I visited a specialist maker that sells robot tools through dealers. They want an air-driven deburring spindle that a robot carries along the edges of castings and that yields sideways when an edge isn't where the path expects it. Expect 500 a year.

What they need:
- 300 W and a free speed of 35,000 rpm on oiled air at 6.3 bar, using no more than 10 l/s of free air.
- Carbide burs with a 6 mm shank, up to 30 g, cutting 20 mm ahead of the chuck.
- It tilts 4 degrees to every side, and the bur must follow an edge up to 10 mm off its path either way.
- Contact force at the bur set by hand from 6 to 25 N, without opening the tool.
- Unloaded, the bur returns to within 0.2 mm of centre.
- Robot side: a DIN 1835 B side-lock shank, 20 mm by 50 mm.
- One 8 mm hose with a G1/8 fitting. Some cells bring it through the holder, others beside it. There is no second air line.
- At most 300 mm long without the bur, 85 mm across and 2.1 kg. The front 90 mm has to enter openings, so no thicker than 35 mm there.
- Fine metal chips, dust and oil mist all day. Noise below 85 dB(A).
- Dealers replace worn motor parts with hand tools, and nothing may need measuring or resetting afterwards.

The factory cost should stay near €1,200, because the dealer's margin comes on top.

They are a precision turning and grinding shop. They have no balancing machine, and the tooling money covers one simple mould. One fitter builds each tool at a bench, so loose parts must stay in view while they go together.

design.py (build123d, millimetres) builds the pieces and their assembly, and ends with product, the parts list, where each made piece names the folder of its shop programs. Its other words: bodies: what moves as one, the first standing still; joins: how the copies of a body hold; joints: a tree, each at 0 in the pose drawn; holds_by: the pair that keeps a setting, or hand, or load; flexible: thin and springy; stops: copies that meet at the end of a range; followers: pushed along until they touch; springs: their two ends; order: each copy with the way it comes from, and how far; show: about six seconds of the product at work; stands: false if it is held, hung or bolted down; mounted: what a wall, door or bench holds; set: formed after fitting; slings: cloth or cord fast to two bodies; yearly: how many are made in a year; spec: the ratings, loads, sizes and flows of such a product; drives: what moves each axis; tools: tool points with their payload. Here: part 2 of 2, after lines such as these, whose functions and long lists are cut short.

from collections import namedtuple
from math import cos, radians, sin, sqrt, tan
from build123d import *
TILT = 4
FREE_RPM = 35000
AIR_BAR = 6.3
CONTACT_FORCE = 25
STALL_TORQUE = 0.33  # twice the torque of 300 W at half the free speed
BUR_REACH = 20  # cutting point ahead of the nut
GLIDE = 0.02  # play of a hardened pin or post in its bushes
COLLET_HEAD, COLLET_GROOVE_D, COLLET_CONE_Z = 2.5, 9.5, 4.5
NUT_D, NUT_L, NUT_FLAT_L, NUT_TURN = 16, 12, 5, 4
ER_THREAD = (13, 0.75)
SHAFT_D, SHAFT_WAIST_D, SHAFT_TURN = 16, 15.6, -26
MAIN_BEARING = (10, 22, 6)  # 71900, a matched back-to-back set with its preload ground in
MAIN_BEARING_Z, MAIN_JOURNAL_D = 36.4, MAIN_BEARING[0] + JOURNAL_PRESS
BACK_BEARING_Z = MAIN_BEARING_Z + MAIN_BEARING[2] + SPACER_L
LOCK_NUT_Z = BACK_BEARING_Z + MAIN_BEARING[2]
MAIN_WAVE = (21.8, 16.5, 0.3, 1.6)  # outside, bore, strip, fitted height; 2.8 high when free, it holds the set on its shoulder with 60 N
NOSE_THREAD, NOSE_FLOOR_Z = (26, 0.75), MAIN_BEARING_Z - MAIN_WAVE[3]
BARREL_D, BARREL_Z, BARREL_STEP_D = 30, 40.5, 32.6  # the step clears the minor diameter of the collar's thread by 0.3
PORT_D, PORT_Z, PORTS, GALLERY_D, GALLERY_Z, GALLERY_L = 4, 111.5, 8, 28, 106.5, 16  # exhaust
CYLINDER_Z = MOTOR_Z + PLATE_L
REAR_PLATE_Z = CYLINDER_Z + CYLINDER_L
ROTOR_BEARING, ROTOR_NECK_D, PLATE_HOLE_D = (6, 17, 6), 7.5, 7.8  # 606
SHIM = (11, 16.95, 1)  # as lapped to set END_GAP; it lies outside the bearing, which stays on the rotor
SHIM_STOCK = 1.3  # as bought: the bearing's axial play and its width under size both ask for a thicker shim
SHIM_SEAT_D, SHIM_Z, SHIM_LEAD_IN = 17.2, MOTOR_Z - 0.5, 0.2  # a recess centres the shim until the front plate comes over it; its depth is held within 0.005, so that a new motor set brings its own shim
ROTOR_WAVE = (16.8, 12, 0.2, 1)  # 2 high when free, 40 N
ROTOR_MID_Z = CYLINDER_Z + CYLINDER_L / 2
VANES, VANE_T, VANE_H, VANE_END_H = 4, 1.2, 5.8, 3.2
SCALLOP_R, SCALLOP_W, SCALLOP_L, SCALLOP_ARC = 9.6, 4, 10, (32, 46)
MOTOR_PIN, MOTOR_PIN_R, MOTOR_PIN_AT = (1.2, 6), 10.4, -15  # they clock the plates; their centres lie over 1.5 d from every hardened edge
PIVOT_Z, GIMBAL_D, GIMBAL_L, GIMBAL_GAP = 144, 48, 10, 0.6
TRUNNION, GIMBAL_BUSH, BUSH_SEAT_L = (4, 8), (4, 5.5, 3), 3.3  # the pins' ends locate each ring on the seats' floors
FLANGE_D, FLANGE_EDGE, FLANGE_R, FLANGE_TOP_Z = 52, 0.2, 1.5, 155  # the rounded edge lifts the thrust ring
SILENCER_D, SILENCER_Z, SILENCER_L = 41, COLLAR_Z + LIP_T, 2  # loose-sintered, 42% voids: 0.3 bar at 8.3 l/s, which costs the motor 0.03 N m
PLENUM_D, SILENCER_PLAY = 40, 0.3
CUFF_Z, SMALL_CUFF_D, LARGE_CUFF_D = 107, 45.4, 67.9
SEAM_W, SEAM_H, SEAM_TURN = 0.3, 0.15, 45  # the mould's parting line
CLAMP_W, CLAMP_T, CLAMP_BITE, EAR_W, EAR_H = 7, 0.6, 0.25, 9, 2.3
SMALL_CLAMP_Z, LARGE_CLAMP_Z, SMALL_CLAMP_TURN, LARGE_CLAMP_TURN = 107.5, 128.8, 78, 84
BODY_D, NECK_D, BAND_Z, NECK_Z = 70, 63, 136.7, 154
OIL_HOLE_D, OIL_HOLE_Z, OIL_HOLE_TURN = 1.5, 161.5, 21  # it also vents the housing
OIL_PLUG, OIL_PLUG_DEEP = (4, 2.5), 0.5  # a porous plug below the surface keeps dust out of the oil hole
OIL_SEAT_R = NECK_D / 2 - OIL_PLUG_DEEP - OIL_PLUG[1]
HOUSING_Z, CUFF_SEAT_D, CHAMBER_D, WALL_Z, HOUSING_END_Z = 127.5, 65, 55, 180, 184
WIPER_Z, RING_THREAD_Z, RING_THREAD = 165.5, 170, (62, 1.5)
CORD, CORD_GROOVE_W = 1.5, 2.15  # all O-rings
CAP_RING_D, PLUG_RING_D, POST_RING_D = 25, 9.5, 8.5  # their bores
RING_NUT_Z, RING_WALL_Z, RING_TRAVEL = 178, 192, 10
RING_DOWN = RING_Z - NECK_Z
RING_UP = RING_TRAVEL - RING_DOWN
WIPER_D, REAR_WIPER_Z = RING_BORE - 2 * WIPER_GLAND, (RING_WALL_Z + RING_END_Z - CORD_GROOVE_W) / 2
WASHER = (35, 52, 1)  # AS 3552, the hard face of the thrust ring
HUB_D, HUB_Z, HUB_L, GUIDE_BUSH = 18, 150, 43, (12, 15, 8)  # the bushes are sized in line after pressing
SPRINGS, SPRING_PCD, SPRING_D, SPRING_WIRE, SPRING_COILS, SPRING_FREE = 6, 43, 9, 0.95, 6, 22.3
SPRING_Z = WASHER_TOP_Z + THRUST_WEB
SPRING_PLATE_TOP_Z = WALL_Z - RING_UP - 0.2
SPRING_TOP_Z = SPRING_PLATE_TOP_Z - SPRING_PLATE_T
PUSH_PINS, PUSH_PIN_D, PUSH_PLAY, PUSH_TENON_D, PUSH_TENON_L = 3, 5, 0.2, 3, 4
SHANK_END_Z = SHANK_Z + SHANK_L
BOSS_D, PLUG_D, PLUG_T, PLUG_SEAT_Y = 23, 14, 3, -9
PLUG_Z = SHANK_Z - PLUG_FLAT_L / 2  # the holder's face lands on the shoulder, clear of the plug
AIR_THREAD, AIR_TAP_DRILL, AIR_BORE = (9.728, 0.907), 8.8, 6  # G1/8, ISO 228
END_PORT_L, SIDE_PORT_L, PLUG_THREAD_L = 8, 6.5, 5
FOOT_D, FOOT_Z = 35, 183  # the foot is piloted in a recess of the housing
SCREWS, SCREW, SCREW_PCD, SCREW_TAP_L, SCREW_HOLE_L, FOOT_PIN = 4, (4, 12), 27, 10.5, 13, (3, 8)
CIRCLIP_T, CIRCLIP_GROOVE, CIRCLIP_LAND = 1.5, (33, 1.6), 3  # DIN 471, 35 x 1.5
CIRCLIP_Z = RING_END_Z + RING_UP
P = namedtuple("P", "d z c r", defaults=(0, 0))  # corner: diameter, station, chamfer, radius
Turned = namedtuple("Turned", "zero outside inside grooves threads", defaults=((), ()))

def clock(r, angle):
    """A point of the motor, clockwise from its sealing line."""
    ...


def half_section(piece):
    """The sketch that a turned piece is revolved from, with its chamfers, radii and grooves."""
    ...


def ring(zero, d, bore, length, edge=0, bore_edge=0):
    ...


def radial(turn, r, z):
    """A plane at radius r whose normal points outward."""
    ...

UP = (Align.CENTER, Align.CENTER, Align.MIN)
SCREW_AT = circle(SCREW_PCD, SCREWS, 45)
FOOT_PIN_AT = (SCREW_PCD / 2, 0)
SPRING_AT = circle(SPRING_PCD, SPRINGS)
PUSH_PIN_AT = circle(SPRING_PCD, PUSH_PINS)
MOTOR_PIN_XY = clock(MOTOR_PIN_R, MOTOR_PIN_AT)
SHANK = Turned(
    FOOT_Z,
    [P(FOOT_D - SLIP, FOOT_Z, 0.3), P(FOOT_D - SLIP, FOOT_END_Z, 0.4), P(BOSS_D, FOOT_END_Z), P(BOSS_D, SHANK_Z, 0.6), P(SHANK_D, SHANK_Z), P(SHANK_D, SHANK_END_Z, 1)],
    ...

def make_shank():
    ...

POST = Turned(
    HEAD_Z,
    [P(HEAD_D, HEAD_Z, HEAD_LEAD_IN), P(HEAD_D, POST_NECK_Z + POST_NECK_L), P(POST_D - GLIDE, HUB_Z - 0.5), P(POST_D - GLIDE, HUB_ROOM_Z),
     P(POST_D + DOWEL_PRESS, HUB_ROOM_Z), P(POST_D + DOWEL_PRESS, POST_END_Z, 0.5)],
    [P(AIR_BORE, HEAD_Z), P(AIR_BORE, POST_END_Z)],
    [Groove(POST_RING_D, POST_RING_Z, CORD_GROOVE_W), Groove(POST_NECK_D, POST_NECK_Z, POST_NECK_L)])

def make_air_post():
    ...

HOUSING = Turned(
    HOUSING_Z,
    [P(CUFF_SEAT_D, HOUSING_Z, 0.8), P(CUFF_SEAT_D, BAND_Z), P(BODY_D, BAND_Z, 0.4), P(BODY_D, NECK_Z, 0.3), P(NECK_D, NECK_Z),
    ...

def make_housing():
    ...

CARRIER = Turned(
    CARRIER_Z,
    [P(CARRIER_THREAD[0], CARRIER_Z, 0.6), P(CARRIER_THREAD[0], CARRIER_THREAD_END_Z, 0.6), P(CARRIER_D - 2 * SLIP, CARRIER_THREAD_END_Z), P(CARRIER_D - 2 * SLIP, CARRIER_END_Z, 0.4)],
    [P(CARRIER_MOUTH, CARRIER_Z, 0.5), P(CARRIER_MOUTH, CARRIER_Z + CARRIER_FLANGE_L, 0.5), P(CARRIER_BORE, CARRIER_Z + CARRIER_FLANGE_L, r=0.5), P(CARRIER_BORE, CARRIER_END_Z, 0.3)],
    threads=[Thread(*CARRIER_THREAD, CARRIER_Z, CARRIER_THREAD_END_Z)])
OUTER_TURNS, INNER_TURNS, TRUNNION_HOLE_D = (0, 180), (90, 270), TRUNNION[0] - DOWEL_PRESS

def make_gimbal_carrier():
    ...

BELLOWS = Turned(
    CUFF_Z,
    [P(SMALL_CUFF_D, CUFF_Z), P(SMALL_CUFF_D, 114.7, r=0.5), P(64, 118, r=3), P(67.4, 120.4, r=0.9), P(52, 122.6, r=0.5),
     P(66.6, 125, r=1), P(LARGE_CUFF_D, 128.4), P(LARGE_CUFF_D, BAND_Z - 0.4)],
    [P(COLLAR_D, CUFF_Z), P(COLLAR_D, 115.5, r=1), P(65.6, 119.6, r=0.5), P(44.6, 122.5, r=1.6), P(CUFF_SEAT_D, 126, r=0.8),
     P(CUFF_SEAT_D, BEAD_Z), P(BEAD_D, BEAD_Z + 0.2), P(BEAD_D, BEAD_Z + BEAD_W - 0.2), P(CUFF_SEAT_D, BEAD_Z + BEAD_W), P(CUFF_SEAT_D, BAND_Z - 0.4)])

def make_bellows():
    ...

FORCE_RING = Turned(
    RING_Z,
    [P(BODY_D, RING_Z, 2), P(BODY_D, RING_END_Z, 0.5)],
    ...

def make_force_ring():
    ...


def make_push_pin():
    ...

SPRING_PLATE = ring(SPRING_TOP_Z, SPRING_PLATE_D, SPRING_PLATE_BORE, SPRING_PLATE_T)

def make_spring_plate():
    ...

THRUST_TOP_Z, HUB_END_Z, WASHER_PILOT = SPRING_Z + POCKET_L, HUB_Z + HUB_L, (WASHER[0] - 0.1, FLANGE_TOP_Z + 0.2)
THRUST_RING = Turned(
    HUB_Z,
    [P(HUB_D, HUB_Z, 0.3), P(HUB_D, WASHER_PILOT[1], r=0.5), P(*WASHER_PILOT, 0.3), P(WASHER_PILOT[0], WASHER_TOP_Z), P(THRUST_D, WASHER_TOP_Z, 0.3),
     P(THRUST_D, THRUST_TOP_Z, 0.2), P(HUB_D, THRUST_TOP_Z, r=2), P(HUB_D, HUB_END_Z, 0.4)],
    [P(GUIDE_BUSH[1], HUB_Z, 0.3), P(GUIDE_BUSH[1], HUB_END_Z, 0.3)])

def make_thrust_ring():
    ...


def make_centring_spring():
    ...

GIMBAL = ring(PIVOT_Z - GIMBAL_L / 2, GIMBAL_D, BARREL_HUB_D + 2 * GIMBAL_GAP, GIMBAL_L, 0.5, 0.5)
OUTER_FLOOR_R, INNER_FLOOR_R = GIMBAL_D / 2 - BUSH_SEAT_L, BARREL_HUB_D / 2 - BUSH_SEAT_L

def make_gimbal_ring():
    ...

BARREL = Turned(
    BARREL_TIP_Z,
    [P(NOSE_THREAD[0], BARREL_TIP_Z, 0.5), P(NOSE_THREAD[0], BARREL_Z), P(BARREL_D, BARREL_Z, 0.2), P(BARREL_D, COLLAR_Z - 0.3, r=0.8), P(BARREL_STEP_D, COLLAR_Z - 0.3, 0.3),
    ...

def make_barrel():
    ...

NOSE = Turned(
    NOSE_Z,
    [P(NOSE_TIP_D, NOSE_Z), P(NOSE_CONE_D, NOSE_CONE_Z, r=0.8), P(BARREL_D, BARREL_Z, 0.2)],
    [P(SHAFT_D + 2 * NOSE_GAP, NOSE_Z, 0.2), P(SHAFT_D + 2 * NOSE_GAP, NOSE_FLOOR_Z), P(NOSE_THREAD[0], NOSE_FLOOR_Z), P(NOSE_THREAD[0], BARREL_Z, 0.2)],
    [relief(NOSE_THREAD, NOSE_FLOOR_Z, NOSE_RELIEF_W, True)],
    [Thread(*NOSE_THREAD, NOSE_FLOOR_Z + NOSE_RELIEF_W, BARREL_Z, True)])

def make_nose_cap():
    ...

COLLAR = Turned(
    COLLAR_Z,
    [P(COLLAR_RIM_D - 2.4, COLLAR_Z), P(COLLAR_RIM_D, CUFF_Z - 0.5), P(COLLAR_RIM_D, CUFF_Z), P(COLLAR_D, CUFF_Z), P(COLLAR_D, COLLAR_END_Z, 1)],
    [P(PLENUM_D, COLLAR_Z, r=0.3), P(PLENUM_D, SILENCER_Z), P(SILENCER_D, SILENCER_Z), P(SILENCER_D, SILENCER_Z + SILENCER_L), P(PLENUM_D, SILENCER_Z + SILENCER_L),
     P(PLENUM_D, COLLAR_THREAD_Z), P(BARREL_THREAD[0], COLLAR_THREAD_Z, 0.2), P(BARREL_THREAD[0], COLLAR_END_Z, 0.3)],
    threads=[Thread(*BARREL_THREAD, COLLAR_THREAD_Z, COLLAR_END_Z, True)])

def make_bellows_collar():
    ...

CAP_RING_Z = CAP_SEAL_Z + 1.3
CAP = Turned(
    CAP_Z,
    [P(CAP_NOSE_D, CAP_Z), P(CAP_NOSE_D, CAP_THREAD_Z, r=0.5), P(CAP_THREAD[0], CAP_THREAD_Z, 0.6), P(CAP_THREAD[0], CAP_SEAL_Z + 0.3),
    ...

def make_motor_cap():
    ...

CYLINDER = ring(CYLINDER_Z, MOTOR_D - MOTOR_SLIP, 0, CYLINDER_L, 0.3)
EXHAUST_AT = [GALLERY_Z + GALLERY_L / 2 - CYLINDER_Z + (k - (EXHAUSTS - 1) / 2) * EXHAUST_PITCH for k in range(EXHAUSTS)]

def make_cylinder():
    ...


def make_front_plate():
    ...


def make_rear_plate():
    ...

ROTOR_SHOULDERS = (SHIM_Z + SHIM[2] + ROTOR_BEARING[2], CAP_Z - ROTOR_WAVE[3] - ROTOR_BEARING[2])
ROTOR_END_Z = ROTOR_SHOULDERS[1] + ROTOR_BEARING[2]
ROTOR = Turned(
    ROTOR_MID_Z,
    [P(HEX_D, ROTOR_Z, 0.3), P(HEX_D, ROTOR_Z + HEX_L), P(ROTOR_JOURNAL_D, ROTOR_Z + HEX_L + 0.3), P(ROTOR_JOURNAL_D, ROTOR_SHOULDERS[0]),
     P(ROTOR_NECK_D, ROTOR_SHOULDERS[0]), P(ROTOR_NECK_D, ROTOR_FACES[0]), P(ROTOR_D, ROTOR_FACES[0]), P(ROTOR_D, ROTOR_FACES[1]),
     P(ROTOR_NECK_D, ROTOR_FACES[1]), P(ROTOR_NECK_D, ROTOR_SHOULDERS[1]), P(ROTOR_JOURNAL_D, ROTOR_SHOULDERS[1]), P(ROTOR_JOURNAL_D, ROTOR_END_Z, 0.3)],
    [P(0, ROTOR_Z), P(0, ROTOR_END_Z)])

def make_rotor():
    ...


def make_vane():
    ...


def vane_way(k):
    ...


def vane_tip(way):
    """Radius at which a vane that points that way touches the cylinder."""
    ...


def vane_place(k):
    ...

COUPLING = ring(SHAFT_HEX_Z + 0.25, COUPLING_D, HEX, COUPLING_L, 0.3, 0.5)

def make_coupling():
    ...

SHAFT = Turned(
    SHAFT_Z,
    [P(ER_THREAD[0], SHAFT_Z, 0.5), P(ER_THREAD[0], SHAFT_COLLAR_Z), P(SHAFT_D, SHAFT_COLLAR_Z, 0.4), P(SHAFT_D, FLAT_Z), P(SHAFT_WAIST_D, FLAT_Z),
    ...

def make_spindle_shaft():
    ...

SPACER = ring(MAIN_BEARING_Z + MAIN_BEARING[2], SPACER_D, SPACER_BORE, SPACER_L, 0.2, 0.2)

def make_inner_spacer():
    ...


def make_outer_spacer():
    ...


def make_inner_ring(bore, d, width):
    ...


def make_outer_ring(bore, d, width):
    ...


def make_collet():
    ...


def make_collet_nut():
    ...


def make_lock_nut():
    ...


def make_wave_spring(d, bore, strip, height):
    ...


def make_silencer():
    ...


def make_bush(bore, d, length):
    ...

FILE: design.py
def make_ear_clamp(cuff_d):
    r = cuff_d / 2 - CLAMP_BITE
    top = r + CLAMP_T + EAR_H
    with BuildPart() as clamp:  # the crimped ear looks toward -y
        with BuildSketch():
            with Locations((0, -top + EAR_H / 2)):
                RectangleRounded(EAR_W, EAR_H, 1)
            with Locations((0, -r - CLAMP_T)):
                Rectangle(3, 2 * CLAMP_T)
            Circle(r + CLAMP_T)
            with Locations((0, -top + EAR_H / 2)):
                RectangleRounded(EAR_W - 2 * CLAMP_T, EAR_H - 2 * CLAMP_T, 0.4, mode=Mode.SUBTRACT)
            Circle(r, mode=Mode.SUBTRACT)
        extrude(amount=CLAMP_W)
        with BuildSketch(Plane.XZ.rotated((0, 0, -68))):  # the band's outer end laps over its inner end
            with Locations((r + CLAMP_T + 0.05, 0)):
                Rectangle(CLAMP_T, CLAMP_W, align=(Align.MIN, Align.MIN))
        revolve(axis=Axis.Z, revolution_arc=45)
        with Locations(radial(23, r + CLAMP_T / 2, CLAMP_W / 2)):
            Box(CLAMP_W, 1.5, CLAMP_T, align=UP)
        with Locations(radial(27, r - 1, CLAMP_W / 2)):
            Box(CLAMP_W, 0.8, 1 + CLAMP_T + 0.02, align=UP, mode=Mode.SUBTRACT)
        with Locations(*(radial(turn, r + 2 * CLAMP_T - 0.1, CLAMP_W / 2) for turn in (42, 57))):  # hooks
            Box(2, 2.5, CLAMP_T, align=UP)
    return clamp.part


def make_plug():
    body = Turned(0, [P(AIR_THREAD[0], -PLUG_THREAD_L, 0.5), P(AIR_THREAD[0], 0), P(PLUG_D, 0), P(PLUG_D, PLUG_T, 0.5)], [P(0, -PLUG_THREAD_L), P(0, PLUG_T)])
    with BuildPart() as plug:
        revolve(half_section(body), Axis.Z)
        revolve(half_section(ring(0, PLUG_D - 0.8, PLUG_RING_D, 0.8 * CORD)), Axis.Z, mode=Mode.SUBTRACT)
        with BuildSketch(Plane.XY.offset(PLUG_T)):
            RegularPolygon(2.5, 6, major_radius=False)
        extrude(amount=-4, mode=Mode.SUBTRACT)
    return plug.part


def make_o_ring(bore):
    with BuildPart() as o_ring:
        Torus((bore + CORD) / 2, CORD / 2)
    return o_ring.part


def make_thrust_washer():
    with BuildPart() as washer:
        revolve(half_section(ring(0, WASHER[1], WASHER[0], WASHER[2])), Axis.Z)
    return washer.part


def make_shim():
    with BuildPart() as shim:
        revolve(half_section(ring(0, SHIM[1], SHIM[0], SHIM[2])), Axis.Z)
    return shim.part


def make_dowel(d, length):
    with BuildPart() as dowel:
        revolve(half_section(ring(0, d, 0, length, d / 10)), Axis.Z)
    return dowel.part


def make_spring_pin(d, length):
    with BuildPart() as pin:  # its coils are drawn as one wall
        revolve(half_section(ring(0, d, 0.6 * d, length, d / 10)), Axis.Z)
    return pin.part


def make_cap_screw(d, length):
    body = Turned(0, [P(d, -length, 0.45), P(d, 0), P(1.75 * d, 0), P(1.75 * d, d, 0.35)], [P(0, -length), P(0, d)])
    with BuildPart() as screw:
        revolve(half_section(body), Axis.Z)
        with BuildSketch(Plane.XY.offset(d)):
            RegularPolygon(1.5, 6, major_radius=False)
        extrude(amount=-2.2, mode=Mode.SUBTRACT)
    return screw.part


def make_circlip():
    r = CIRCLIP_GROOVE[0] / 2
    with BuildPart() as clip:
        with BuildSketch():
            with Locations((0, -0.8)):
                Circle(r + 3.1)
            with Locations((0, r + 2)):
                RectangleRounded(11, 6, 1.5)
            Circle(r, mode=Mode.SUBTRACT)
            with Locations((0, r + 2)):
                Rectangle(2.5, 8, mode=Mode.SUBTRACT)
            with Locations((-3.3, r + 2.5), (3.3, r + 2.5)):
                Circle(1.25, mode=Mode.SUBTRACT)
        extrude(amount=CIRCLIP_T)
    return clip.part


def at(z, turn=0):
    return Location((0, 0, z), (0, 0, turn))


def turned_over(z):
    return Location((0, 0, z), (0, 180, 0))


if __name__ == "__main__":
    vane, push_pin, spring = make_vane(), make_push_pin(), make_centring_spring()
    main_inner, main_outer = make_inner_ring(*MAIN_BEARING), make_outer_ring(*MAIN_BEARING)
    rotor_inner, rotor_outer = make_inner_ring(*ROTOR_BEARING), make_outer_ring(*ROTOR_BEARING)
    screw, motor_pin, trunnion = make_cap_screw(*SCREW), make_spring_pin(*MOTOR_PIN), make_dowel(*TRUNNION)
    gimbal_bush, guide_bush = make_bush(GIMBAL_BUSH[0] + GLIDE, *GIMBAL_BUSH[1:]), make_bush(*GUIDE_BUSH)
    rotor_bearing_z = (ROTOR_SHOULDERS[0] - ROTOR_BEARING[2], ROTOR_SHOULDERS[1])
    bush_seats = [radial(turn, r, PIVOT_Z).location for turns, r in ((OUTER_TURNS, OUTER_FLOOR_R), (INNER_TURNS, INNER_FLOOR_R)) for turn in turns]
    assembly = Compound(children=[
        at(HOUSING.zero) * make_housing(),  # Housing-1
        radial(OIL_HOLE_TURN, OIL_SEAT_R, OIL_HOLE_Z).location * make_dowel(*OIL_PLUG),  # Oil plug-1
        at(SHANK.zero) * make_shank(),  # Shank-1
        Pos(*FOOT_PIN_AT, WALL_Z + 0.3) * make_dowel(*FOOT_PIN),  # Shank dowel-1
        *[Pos(x, y) * turned_over(WALL_Z) * screw for x, y in SCREW_AT],  # Shank screw
        radial(0, -PLUG_SEAT_Y, PLUG_Z).location * make_plug(),  # Port plug-1
        radial(0, 0.4 * CORD - PLUG_SEAT_Y, PLUG_Z).location * make_o_ring(PLUG_RING_D),  # Plug seal-1
        at(POST.zero) * make_air_post(),  # Air post-1
        at(PIVOT_Z) * make_o_ring(POST_RING_D),  # Post O-ring-1
        at(CIRCLIP_Z) * make_circlip(),  # Circlip-1
        at(WIPER_Z + CORD_GROOVE_W / 2) * make_o_ring(WIPER_D),  # Wiper O-ring-1
        at(CARRIER.zero) * make_gimbal_carrier(),  # Gimbal carrier-1
        at(GIMBAL.zero) * make_gimbal_ring(),  # Gimbal ring-1
        *[seat * gimbal_bush for seat in bush_seats],  # Gimbal bush
        *[seat * at(GLIDE) * trunnion for seat in bush_seats],  # Gimbal pin
        at(BELLOWS.zero, SEAM_TURN) * make_bellows(),  # Bellows-1
        at(LARGE_CLAMP_Z, LARGE_CLAMP_TURN) * make_ear_clamp(LARGE_CUFF_D),  # Large clamp-1
        at(SMALL_CLAMP_Z, SMALL_CLAMP_TURN) * make_ear_clamp(SMALL_CUFF_D),  # Small clamp-1
        at(FORCE_RING.zero) * make_force_ring(),  # Force ring-1
        at(REAR_WIPER_Z + CORD_GROOVE_W / 2) * make_o_ring(FOOT_D),  # Rear wiper O-ring-1
        at(SPRING_PLATE.zero) * make_spring_plate(),  # Spring plate-1
        *[Pos(x, y, SPRING_PLATE_TOP_Z) * push_pin for x, y in PUSH_PIN_AT],  # Push pin
        *[Pos(x, y, SPRING_Z) * spring for x, y in SPRING_AT],  # Centring spring
        at(THRUST_RING.zero) * make_thrust_ring(),  # Thrust ring-1
        *[at(z) * guide_bush for z in (HUB_Z, HUB_END_Z - GUIDE_BUSH[2])],  # Guide bush
        at(FLANGE_TOP_Z) * make_thrust_washer(),  # Thrust washer-1
        at(BARREL.zero) * make_barrel(),  # Barrel-1
        at(CAP.zero) * make_motor_cap(),  # Motor cap-1
        at(CAP_RING_Z + CORD_GROOVE_W / 2) * make_o_ring(CAP_RING_D),  # Cap O-ring-1
        at(COLLAR.zero) * make_bellows_collar(),  # Bellows collar-1
        at(SILENCER_Z) * make_silencer(),  # Silencer-1
        at(NOSE.zero) * make_nose_cap(),  # Nose cap-1
        at(NOSE_FLOOR_Z) * make_wave_spring(*MAIN_WAVE),  # Wave spring-1
        at(CYLINDER.zero) * make_cylinder(),  # Cylinder-1
        turned_over(CYLINDER_Z) * make_front_plate(),  # Front plate-1
        at(REAR_PLATE_Z) * make_rear_plate(),  # Rear plate-1
        *[Pos(*MOTOR_PIN_XY, z - MOTOR_PIN[1] / 2) * motor_pin for z in (CYLINDER_Z, REAR_PLATE_Z)],  # Cylinder pin
        at(ROTOR.zero, SHAFT_TURN) * make_rotor(),  # Rotor-1
        *[vane_place(k) * vane for k in range(VANES)],  # Vane
        *[at(z) * rotor_inner for z in rotor_bearing_z],  # Rotor bearing inner ring
        *[at(z) * rotor_outer for z in rotor_bearing_z],  # Rotor bearing outer ring
        at(SHIM_Z) * make_shim(),  # Rotor shim-1
        at(ROTOR_END_Z) * make_wave_spring(*ROTOR_WAVE),  # Rotor wave spring-1
        at(COUPLING.zero, SHAFT_TURN) * make_coupling(),  # Coupling-1
        at(SHAFT.zero, SHAFT_TURN) * make_spindle_shaft(),  # Spindle shaft-1
        *[at(z) * main_inner for z in (MAIN_BEARING_Z, BACK_BEARING_Z)],  # Spindle bearing inner ring
        *[at(z) * main_outer for z in (MAIN_BEARING_Z, BACK_BEARING_Z)],  # Spindle bearing outer ring
        at(SPACER.zero) * make_inner_spacer(),  # Inner spacer-1
        at(SPACER.zero) * make_outer_spacer(),  # Outer spacer-1
        at(LOCK_NUT_Z) * make_lock_nut(),  # Lock nut-1
        at(0) * make_collet(),  # Collet-1
        at(0, NUT_TURN) * make_collet_nut(),  # Collet nut-1
    ])


def made(folder, material, finish, piece=None, more=()):
    threads = [{"male": not t.inside, "d": t.d, "pitch": t.pitch, "from": [0, 0, t.z0 - piece.zero], "to": [0, 0, t.z1 - piece.zero]} for t in (piece.threads if piece else ())]
    return {"folder": folder, "material": material, "finish": finish, **({"threads": [*threads, *more]} if threads else {})}


def copies(name, count):
    return [f"{name}-{k + 1}" for k in range(count)]


def put(names, way=None, travel=0):
    return {"put": [names] if isinstance(names, str) else names, **({"from": list(way), "travel": travel} if way else {})}


def bearing(name, k):
    return [f"{name} bearing inner ring-{k}", f"{name} bearing outer ring-{k}"]


REAR, NOSE_END, BACK, RIGHT = (0, 0, 1), (0, 0, -1), (0, 1, 0), (1, 0, 0)
PIN_WAYS = [radial(turn, 0, 0).z_dir for turn in OUTER_TURNS + INNER_TURNS]
PIVOT, BUR = [0, 0, PIVOT_Z], [0, 0, -BUR_REACH]
RING_RANGE = [-RING_DOWN * 360 / RING_THREAD[1], RING_UP * 360 / RING_THREAD[1]]
SIDE_PORT = {"male": False, "d": AIR_THREAD[0], "pitch": AIR_THREAD[1], "from": [0, PLUG_SEAT_Y, PLUG_Z - SHANK.zero], "to": [0, PLUG_SEAT_Y + SIDE_PORT_L, PLUG_Z - SHANK.zero]}
SPINDLE_BEARING = {"bought": "angular contact ball bearing 71900 C P4, 10 x 22 x 6, of a matched set DB with light preload", "material": "bearing steel 100Cr6", "finish": "steel"}
MOTOR_BEARING = {"bought": "deep groove ball bearing 606-2Z C3, 6 x 17 x 6", "material": "bearing steel 100Cr6", "finish": "steel"}

# Supply: oiled air at 6.3 bar and 8.3 l/s, through the G1/8 port in the shank's end, or the side port with the plug moved over.
# There is no cable, board, sensor or valve: the cell switches and dumps the air. The rotor's leak air oils the bearings and leaves by the nose and the vent.
# The nose cap, the collar, the carrier, the lock nut and the screws go in with medium thread locker, the air post with retaining compound.
# Flange, pins, O-rings and the force ring's thread are greased.
# The tilting unit stands nose down; washer, thrust ring, springs and plate are stacked on its flange one by one, and the housing is lowered over them.
# To change the vanes: open the large clamp, turn the cuff back and unscrew the carrier; gimbal and spring pack stay whole. With the cap off, the motor slides out;
# drawing off its rear plate takes that bearing along by both rings.
product = {
    "name": "Deflecting air deburring spindle",
    "yearly": 500,
    "pieces": {
        "Housing": made("housing", "stainless steel 303", "stainless steel", HOUSING),
        "Shank": made("shank", "stainless steel 420", "stainless steel", SHANK, [SIDE_PORT]),
        "Air post": made("air_post", "stainless steel 420", "stainless steel"),
        "Gimbal carrier": made("gimbal_carrier", "steel C45", "blackened steel", CARRIER),
        "Gimbal ring": made("gimbal_ring", "steel C45", "blackened steel"),
        "Bellows": made("bellows", "rubber NBR", "black rubber"),
        "Force ring": made("force_ring", "aluminium 6061-T6", "#1c2f78 anodised aluminium", FORCE_RING),
        "Spring plate": made("spring_plate", "aluminium 6061-T6", "aluminium"),
        "Push pin": made("push_pin", "stainless steel 303", "stainless steel"),
        "Centring spring": made("centring_spring", "spring steel", "steel"),
        "Thrust ring": made("thrust_ring", "aluminium 6061-T6", "aluminium"),
        "Barrel": made("barrel", "stainless steel 303", "stainless steel", BARREL),
        "Motor cap": made("motor_cap", "case-hardening steel 16MnCr5", "steel", CAP),
        "Bellows collar": {**made("bellows_collar", "stainless steel 304", "stainless steel", COLLAR), "set": True},
        "Nose cap": made("nose_cap", "free-cutting steel 11SMnPb30", "blackened steel", NOSE),
        "Cylinder": made("cylinder", "bearing steel 100Cr6", "steel"),
        "Front plate": made("front_plate", "case-hardening steel 16MnCr5", "steel"),
        "Rear plate": made("rear_plate", "case-hardening steel 16MnCr5", "steel"),
        "Rotor": made("rotor", "alloy steel 42CrMo4", "steel"),
        "Vane": made("vane", "phenolic laminate", "brown plastic"),
        "Coupling": made("coupling", "alloy steel 42CrMo4", "steel"),
        "Spindle shaft": made("spindle_shaft", "stainless steel 420", "stainless steel", SHAFT),
        "Inner spacer": made("inner_spacer", "steel C45", "steel"),
        "Outer spacer": made("outer_spacer", "steel C45", "steel"),
        "Shank dowel": {"bought": "ISO2338 3x8"},
        "Shank screw": {"bought": "ISO4762 M4x12"},
        "Port plug": {"bought": "blanking plug G1/8 with hexagon socket", "material": "brass CW617N", "finish": "nickel",
                      "threads": [{"male": True, "d": AIR_THREAD[0], "pitch": AIR_THREAD[1], "from": [0, 0, 0], "to": [0, 0, -PLUG_THREAD_L]}]},
        "Plug seal": {"bought": "ORING 9.5x1.5", "material": "rubber NBR"},
        "Circlip": {"bought": "circlip DIN 471 35 x 1.5", "material": "spring steel", "finish": "blackened steel", "flexible": True},
        "Wiper O-ring": {"bought": "ORING 60x1.5", "material": "rubber NBR"},
        "Rear wiper O-ring": {"bought": "ORING 35x1.5", "material": "rubber NBR"},
        "Cap O-ring": {"bought": "ORING 25x1.5", "material": "rubber NBR"},
        "Post O-ring": {"bought": "ORING 8.5x1.5", "material": "rubber NBR"},
        "Gimbal pin": {"bought": "hardened dowel pin ISO 8734 4 x 8", "material": "bearing steel 100Cr6", "finish": "steel"},
        "Gimbal bush": {"bought": "wrapped PTFE-lined bronze bush ISO 3547, 4 x 5.5 x 3", "material": "phosphor bronze", "finish": "bronze"},
        "Guide bush": {"bought": "oil-filled sintered bronze bush ISO 2795, 12 x 15 x 8", "material": "sintered bronze", "finish": "bronze"},
        "Silencer": {"bought": "loose-sintered bronze filter ring, 200 um grade, 41 x 32.9 x 2", "material": "sintered bronze", "finish": "bronze", "grams": 5},
        "Oil plug": {"bought": "sintered bronze filter plug, 100 um grade, 4 x 2.5", "material": "sintered bronze", "finish": "bronze"},
        "Large clamp": {"bought": "stepless ear clamp 69.0, band 7 x 0.6", "material": "stainless steel 304", "finish": "stainless steel", "flexible": True},
        "Small clamp": {"bought": "stepless ear clamp 47.0, band 7 x 0.6", "material": "stainless steel 304", "finish": "stainless steel", "flexible": True},
        "Wave spring": {"bought": "wave spring washer for a 22 mm bearing, 3 waves, 60 N at 1.6 mm", "material": "spring steel", "finish": "steel", "flexible": True},
        "Cylinder pin": {"bought": "coiled spring pin ISO 8750 1.2 x 6", "material": "spring steel", "finish": "blackened steel"},
        "Rotor bearing inner ring": {**MOTOR_BEARING, "grams": 1.5},
        "Rotor bearing outer ring": {**MOTOR_BEARING, "grams": 4.5},
        "Thrust washer": {"bought": "hardened thrust washer AS 3552, 35 x 52 x 1", "material": "bearing steel 100Cr6", "finish": "steel"},
        "Rotor shim": {"bought": f"precision shim washer DIN 988 11 x 17 x {SHIM_STOCK}, ground and lapped to suit", "material": "spring steel", "finish": "steel"},
        "Rotor wave spring": {"bought": "wave spring washer for a 17 mm bearing, 3 waves, 40 N at 1 mm", "material": "spring steel", "finish": "steel", "flexible": True},
        "Spindle bearing inner ring": {**SPINDLE_BEARING, "grams": 3},
        "Spindle bearing outer ring": {**SPINDLE_BEARING, "grams": 6},
        "Lock nut": {"bought": "ISO4035 M10x0.75"},
        "Collet": {"bought": "collet ER11 DIN 6499, 6 mm", "material": "spring steel", "finish": "steel"},
        "Collet nut": {"bought": "ER11 mini clamping nut M13x0.75", "material": "alloy steel 42CrMo4", "finish": "stainless steel",
                       "threads": [{"male": False, "d": ER_THREAD[0], "pitch": ER_THREAD[1], "from": [0, 0, COLLET_CONE_Z], "to": [0, 0, NUT_L]}]},
    },
    "bodies": {
        "housing": ["Housing-1"],
        "force ring": ["Force ring-1", "Rear wiper O-ring-1"],
        "spring plate": ["Spring plate-1", *copies("Push pin", PUSH_PINS)],
        "thrust ring": ["Thrust ring-1", "Thrust washer-1", *copies("Guide bush", 2)],
        "gimbal": ["Gimbal ring-1", "Gimbal bush-1", "Gimbal bush-2", "Gimbal pin-3", "Gimbal pin-4"],
        "barrel": ["Barrel-1", "Gimbal bush-3", "Gimbal bush-4", "Motor cap-1", "Cap O-ring-1", "Bellows collar-1", "Silencer-1", "Small clamp-1", "Nose cap-1",
                   "Wave spring-1", "Outer spacer-1", "Cylinder-1", "Front plate-1", "Rear plate-1", "Rotor shim-1", "Rotor wave spring-1", *copies("Cylinder pin", 2),
                   *copies("Rotor bearing outer ring", 2), *copies("Spindle bearing outer ring", 2)],
        "spindle": ["Spindle shaft-1", "Rotor-1", "Coupling-1", "Inner spacer-1", "Lock nut-1", "Collet-1", "Collet nut-1",
                    *copies("Rotor bearing inner ring", 2), *copies("Spindle bearing inner ring", 2)],
        **{f"vane {k + 1}": [f"Vane-{k + 1}"] for k in range(VANES)},
    },
    "joins": [
        ["Shank dowel-1", "Shank-1", "press"], ["Circlip-1", "Shank-1", "snap"],
        ["Air post-1", "Shank-1", "press"],
        ["Oil plug-1", "Housing-1", "press"],
        *[[pin, holder, "press"] for pin, holder in zip(copies("Gimbal pin", 4), 2 * ["Gimbal carrier-1"] + 2 * ["Gimbal ring-1"])],
        *[[bush, holder, "press"] for bush, holder in zip(copies("Gimbal bush", 4), 2 * ["Gimbal ring-1"] + 2 * ["Barrel-1"])],
        *[[bush, "Thrust ring-1", "press"] for bush in copies("Guide bush", 2)],
        ["Large clamp-1", "Bellows-1", "crimp"],  # the small clamp is crimped on it too, but rides with the barrel
        ["Silencer-1", "Bellows collar-1", "press"], ["Bellows collar-1", "Silencer-1", "stake"],
        *[[pin, "Spring plate-1", "press"] for pin in copies("Push pin", PUSH_PINS)],
        *[[pin, "Cylinder-1", "press"] for pin in copies("Cylinder pin", 2)],
        *[[inner, "Rotor-1", "press"] for inner in copies("Rotor bearing inner ring", 2)],
        *[[inner, "Spindle shaft-1", "press"] for inner in copies("Spindle bearing inner ring", 2)],
        ["Collet-1", "Collet nut-1", "snap"],
    ],
    "joints": [
        {"name": "force", "type": "screw", "on": "housing", "moves": "force ring", "at": [0, 0, RING_NUT_Z], "axis": REAR, "pitch": RING_THREAD[1],
         "range": RING_RANGE, "holds_by": ["Wiper O-ring-1", "Force ring-1"]},
        {"name": "preload", "type": "slide", "on": "housing", "moves": "spring plate", "at": [0, 0, SPRING_TOP_Z], "axis": REAR, "range": [-RING_DOWN, RING_UP]},
        # The two hinges share a cone of TILT, not a square; the work pushes them over and the thrust ring centres them
        {"name": "lean", "type": "hinge", "on": "housing", "moves": "gimbal", "at": PIVOT, "axis": BACK, "range": [-TILT, TILT], "holds_by": "load"},
        {"name": "tilt", "type": "hinge", "on": "gimbal", "moves": "barrel", "at": PIVOT, "axis": RIGHT, "range": [-TILT, TILT], "holds_by": "load"},
        {"name": "lift", "type": "slide", "on": "housing", "moves": "thrust ring", "at": [0, 0, FLANGE_TOP_Z], "axis": REAR, "range": [0, 1.75]},
        {"name": "spindle", "type": "hinge", "on": "barrel", "moves": "spindle", "at": [0, 0, MAIN_BEARING_Z], "axis": NOSE_END},
        # The vanes have no springs: starting air and centrifugal force hold them on the bore
        *[{"name": f"vane {k + 1}", "type": "slide", "on": "spindle", "moves": f"vane {k + 1}", "at": [0, 0, ROTOR_MID_Z], "axis": list(vane_way(k)),
           "range": [vane_tip(Vector(0, side)) - vane_tip(vane_way(k)) for side in (1, -1)], "holds_by": "load"} for k in range(VANES)],
    ],
    "stops": [
        {"joint": "force", "at": RING_RANGE[0], "between": ["Force ring-1", "Housing-1"]},
        {"joint": "force", "at": RING_RANGE[1], "between": ["Force ring-1", "Circlip-1"]},
        *[{"joint": way, "at": end, "between": ["Motor cap-1", "Gimbal carrier-1"]} for way in ("tilt", "lean") for end in (-TILT, TILT)],
    ],
    "followers": [
        {"joint": "preload", "between": ["Push pin-1", "Force ring-1"], "toward": 1},
        {"joint": "lift", "between": ["Thrust washer-1", "Motor cap-1"], "toward": -1},
        *[{"joint": f"vane {k + 1}", "between": [f"Vane-{k + 1}", "Cylinder-1"], "toward": 1} for k in range(VANES)],
    ],
    "springs": [
        *[{"copy": f"Centring spring-{k + 1}", "from": ["thrust ring", [x, y, SPRING_Z]], "to": ["spring plate", [x, y, SPRING_TOP_Z]]} for k, (x, y) in enumerate(SPRING_AT)],
    ],
    "slings": [["Bellows-1", "housing", "barrel"]],  # a rubber boot, clamped to both: it folds, but never comes taut or stops the tilt
    "drives": [{"joint": "spindle", "by": ["Cylinder-1", "Vane-1"], "rated": STALL_TORQUE / 2, "peak": STALL_TORQUE, "speed": FREE_RPM * 6, "brake": False}],
    "tools": [{"on": "Collet-1", "at": BUR, "payload_kg": 0.03}],  # one carbide bur

    "order": [
        {"group": "shaft", "steps": [
            put("Spindle shaft-1"), put(bearing("Spindle", 1), REAR, 45), put(["Inner spacer-1", "Outer spacer-1"], REAR, 38), put(bearing("Spindle", 2), REAR, 22), put("Lock nut-1", REAR, 15)]},
        {"group": "stator", "steps": [put("Cylinder-1"), put("Cylinder pin-1", NOSE_END, 8), put("Cylinder pin-2", REAR, 8)]},
        {"group": "motor", "steps": [
            put("Rotor-1"), put("Front plate-1", NOSE_END, 20), put(bearing("Rotor", 1), NOSE_END, 15),
            *[put(f"Vane-{k + 1}", vane_way(k), 10) for k in range(VANES)], put("@stator", REAR, 55), put("Rear plate-1", REAR, 15), put(bearing("Rotor", 2), REAR, 12)]},
        {"group": "cap", "steps": [put("Motor cap-1"), put("Cap O-ring-1", NOSE_END, 18)]},
        {"group": "gimbal", "steps": [put("Gimbal ring-1"), *[put(f"Gimbal bush-{k + 1}", PIN_WAYS[k], 6) for k in (0, 1)]]},
        {"group": "tilting unit", "steps": [
            put("Barrel-1"), *[put(f"Gimbal bush-{k + 1}", PIN_WAYS[k], 6) for k in (2, 3)],
            put("@gimbal", REAR, 16), *[put(f"Gimbal pin-{k + 1}", PIN_WAYS[k], 12) for k in (2, 3)],
            put("Gimbal carrier-1", NOSE_END, 120), *[put(f"Gimbal pin-{k + 1}", PIN_WAYS[k], 12) for k in (0, 1)],
            put("@shaft", NOSE_END, 45), put("Wave spring-1", NOSE_END, 35), put("Nose cap-1", NOSE_END, 40), put("Coupling-1", REAR, 85),
            put("Rotor shim-1", REAR, 75), put("@motor", REAR, 80), put("Rotor wave spring-1", REAR, 20), put("@cap", REAR, 20)]},
        {"group": "post", "steps": [put("Air post-1"), put("Post O-ring-1", NOSE_END, 8)]},
        {"group": "shank", "steps": [put("Shank-1"), put("Shank dowel-1", NOSE_END, 10), put("@post", NOSE_END, 28)]},
        {"group": "plate", "steps": [put("Spring plate-1"), put(copies("Push pin", PUSH_PINS), REAR, 8)]},
        {"group": "thrust ring", "steps": [put("Thrust ring-1"), put("Guide bush-1", NOSE_END, 12), put("Guide bush-2", REAR, 12)]},
        {"group": "ring", "steps": [put("Force ring-1"), put("Rear wiper O-ring-1", REAR, 8)]},
        {"group": "collar", "steps": [put("Bellows collar-1"), put("Silencer-1", NOSE_END, 6)]},
        {"group": "plug", "steps": [put("Port plug-1"), put("Plug seal-1", BACK, 8)]},
        {"group": "chuck", "steps": [put("Collet nut-1"), put("Collet-1", REAR, 15)]},
        {"group": "housing", "steps": [put("Housing-1"), put("Oil plug-1", radial(OIL_HOLE_TURN, 0, 0).z_dir, 10), put("@shank", REAR, 48), put(copies("Shank screw", SCREWS), NOSE_END, 70)]},
        put("@tilting unit"), put("Thrust washer-1", REAR, 10), put("@thrust ring", REAR, 12), put(copies("Centring spring", SPRINGS), REAR, 40), put("@plate", REAR, 25),
        put("@housing", REAR, 70), put("@collar", NOSE_END, 125),
        put("Bellows-1", NOSE_END, 140), put("Large clamp-1", NOSE_END, 140), put("Small clamp-1", NOSE_END, 115),
        put("Wiper O-ring-1", REAR, 110), put("@ring", REAR, 112), put("Circlip-1", REAR, 72),
        put("@plug", (0, -1, 0), 12), put("@chuck", NOSE_END, 16),
    ],
    "show": [
        {"move": {"force": -720}, "seconds": 1},
        {"move": {"spindle": 720}, "seconds": 0.8, "steady": True},
        {"move": {"spindle": 1440, "tilt": TILT}, "seconds": 0.8, "steady": True},
        {"move": {"spindle": 2520, "tilt": -TILT}, "seconds": 1.2, "steady": True},
        {"move": {"spindle": 3240, "tilt": 0, "lean": TILT}, "seconds": 0.8, "steady": True},
        {"move": {"spindle": 4320, "lean": -TILT}, "seconds": 1.2, "steady": True},
        {"move": {"spindle": 5040, "lean": 0, "force": 0}, "seconds": 0.8},
    ],
    "stands": False,
    "mounted": ["Shank-1"],
    "spec": {
        "size": [None, BODY_D, SHANK_END_Z],
        "grams": 1800,
        "mates": [["Shank-1", "G1/8"]],
        "loads": [{"on": "Collet-1", "newtons": CONTACT_FORCE, "way": [1, 0, 0], "at": BUR}, {"joint": "spindle", "newton_metres": STALL_TORQUE}],
        "flows": [  # from the port to the filling chamber, and from the emptying chamber to the silencer; the vanes carry the air between them
            {"of": "air", "bar": AIR_BAR, "in": [0, 0, SHANK_END_Z - 2], "out": [*clock(SCALLOP_R, sum(SCALLOP_ARC) / 2), REAR_PLATE_Z - SCALLOP_L / 2]},
            {"of": "air", "bar": 0.7, "in": [*clock(SCALLOP_R, 250), CYLINDER_Z + EXHAUST_AT[0]], "out": [0, (BARREL_STEP_D + PLENUM_D) / 4, PORT_Z]}],
    },
}
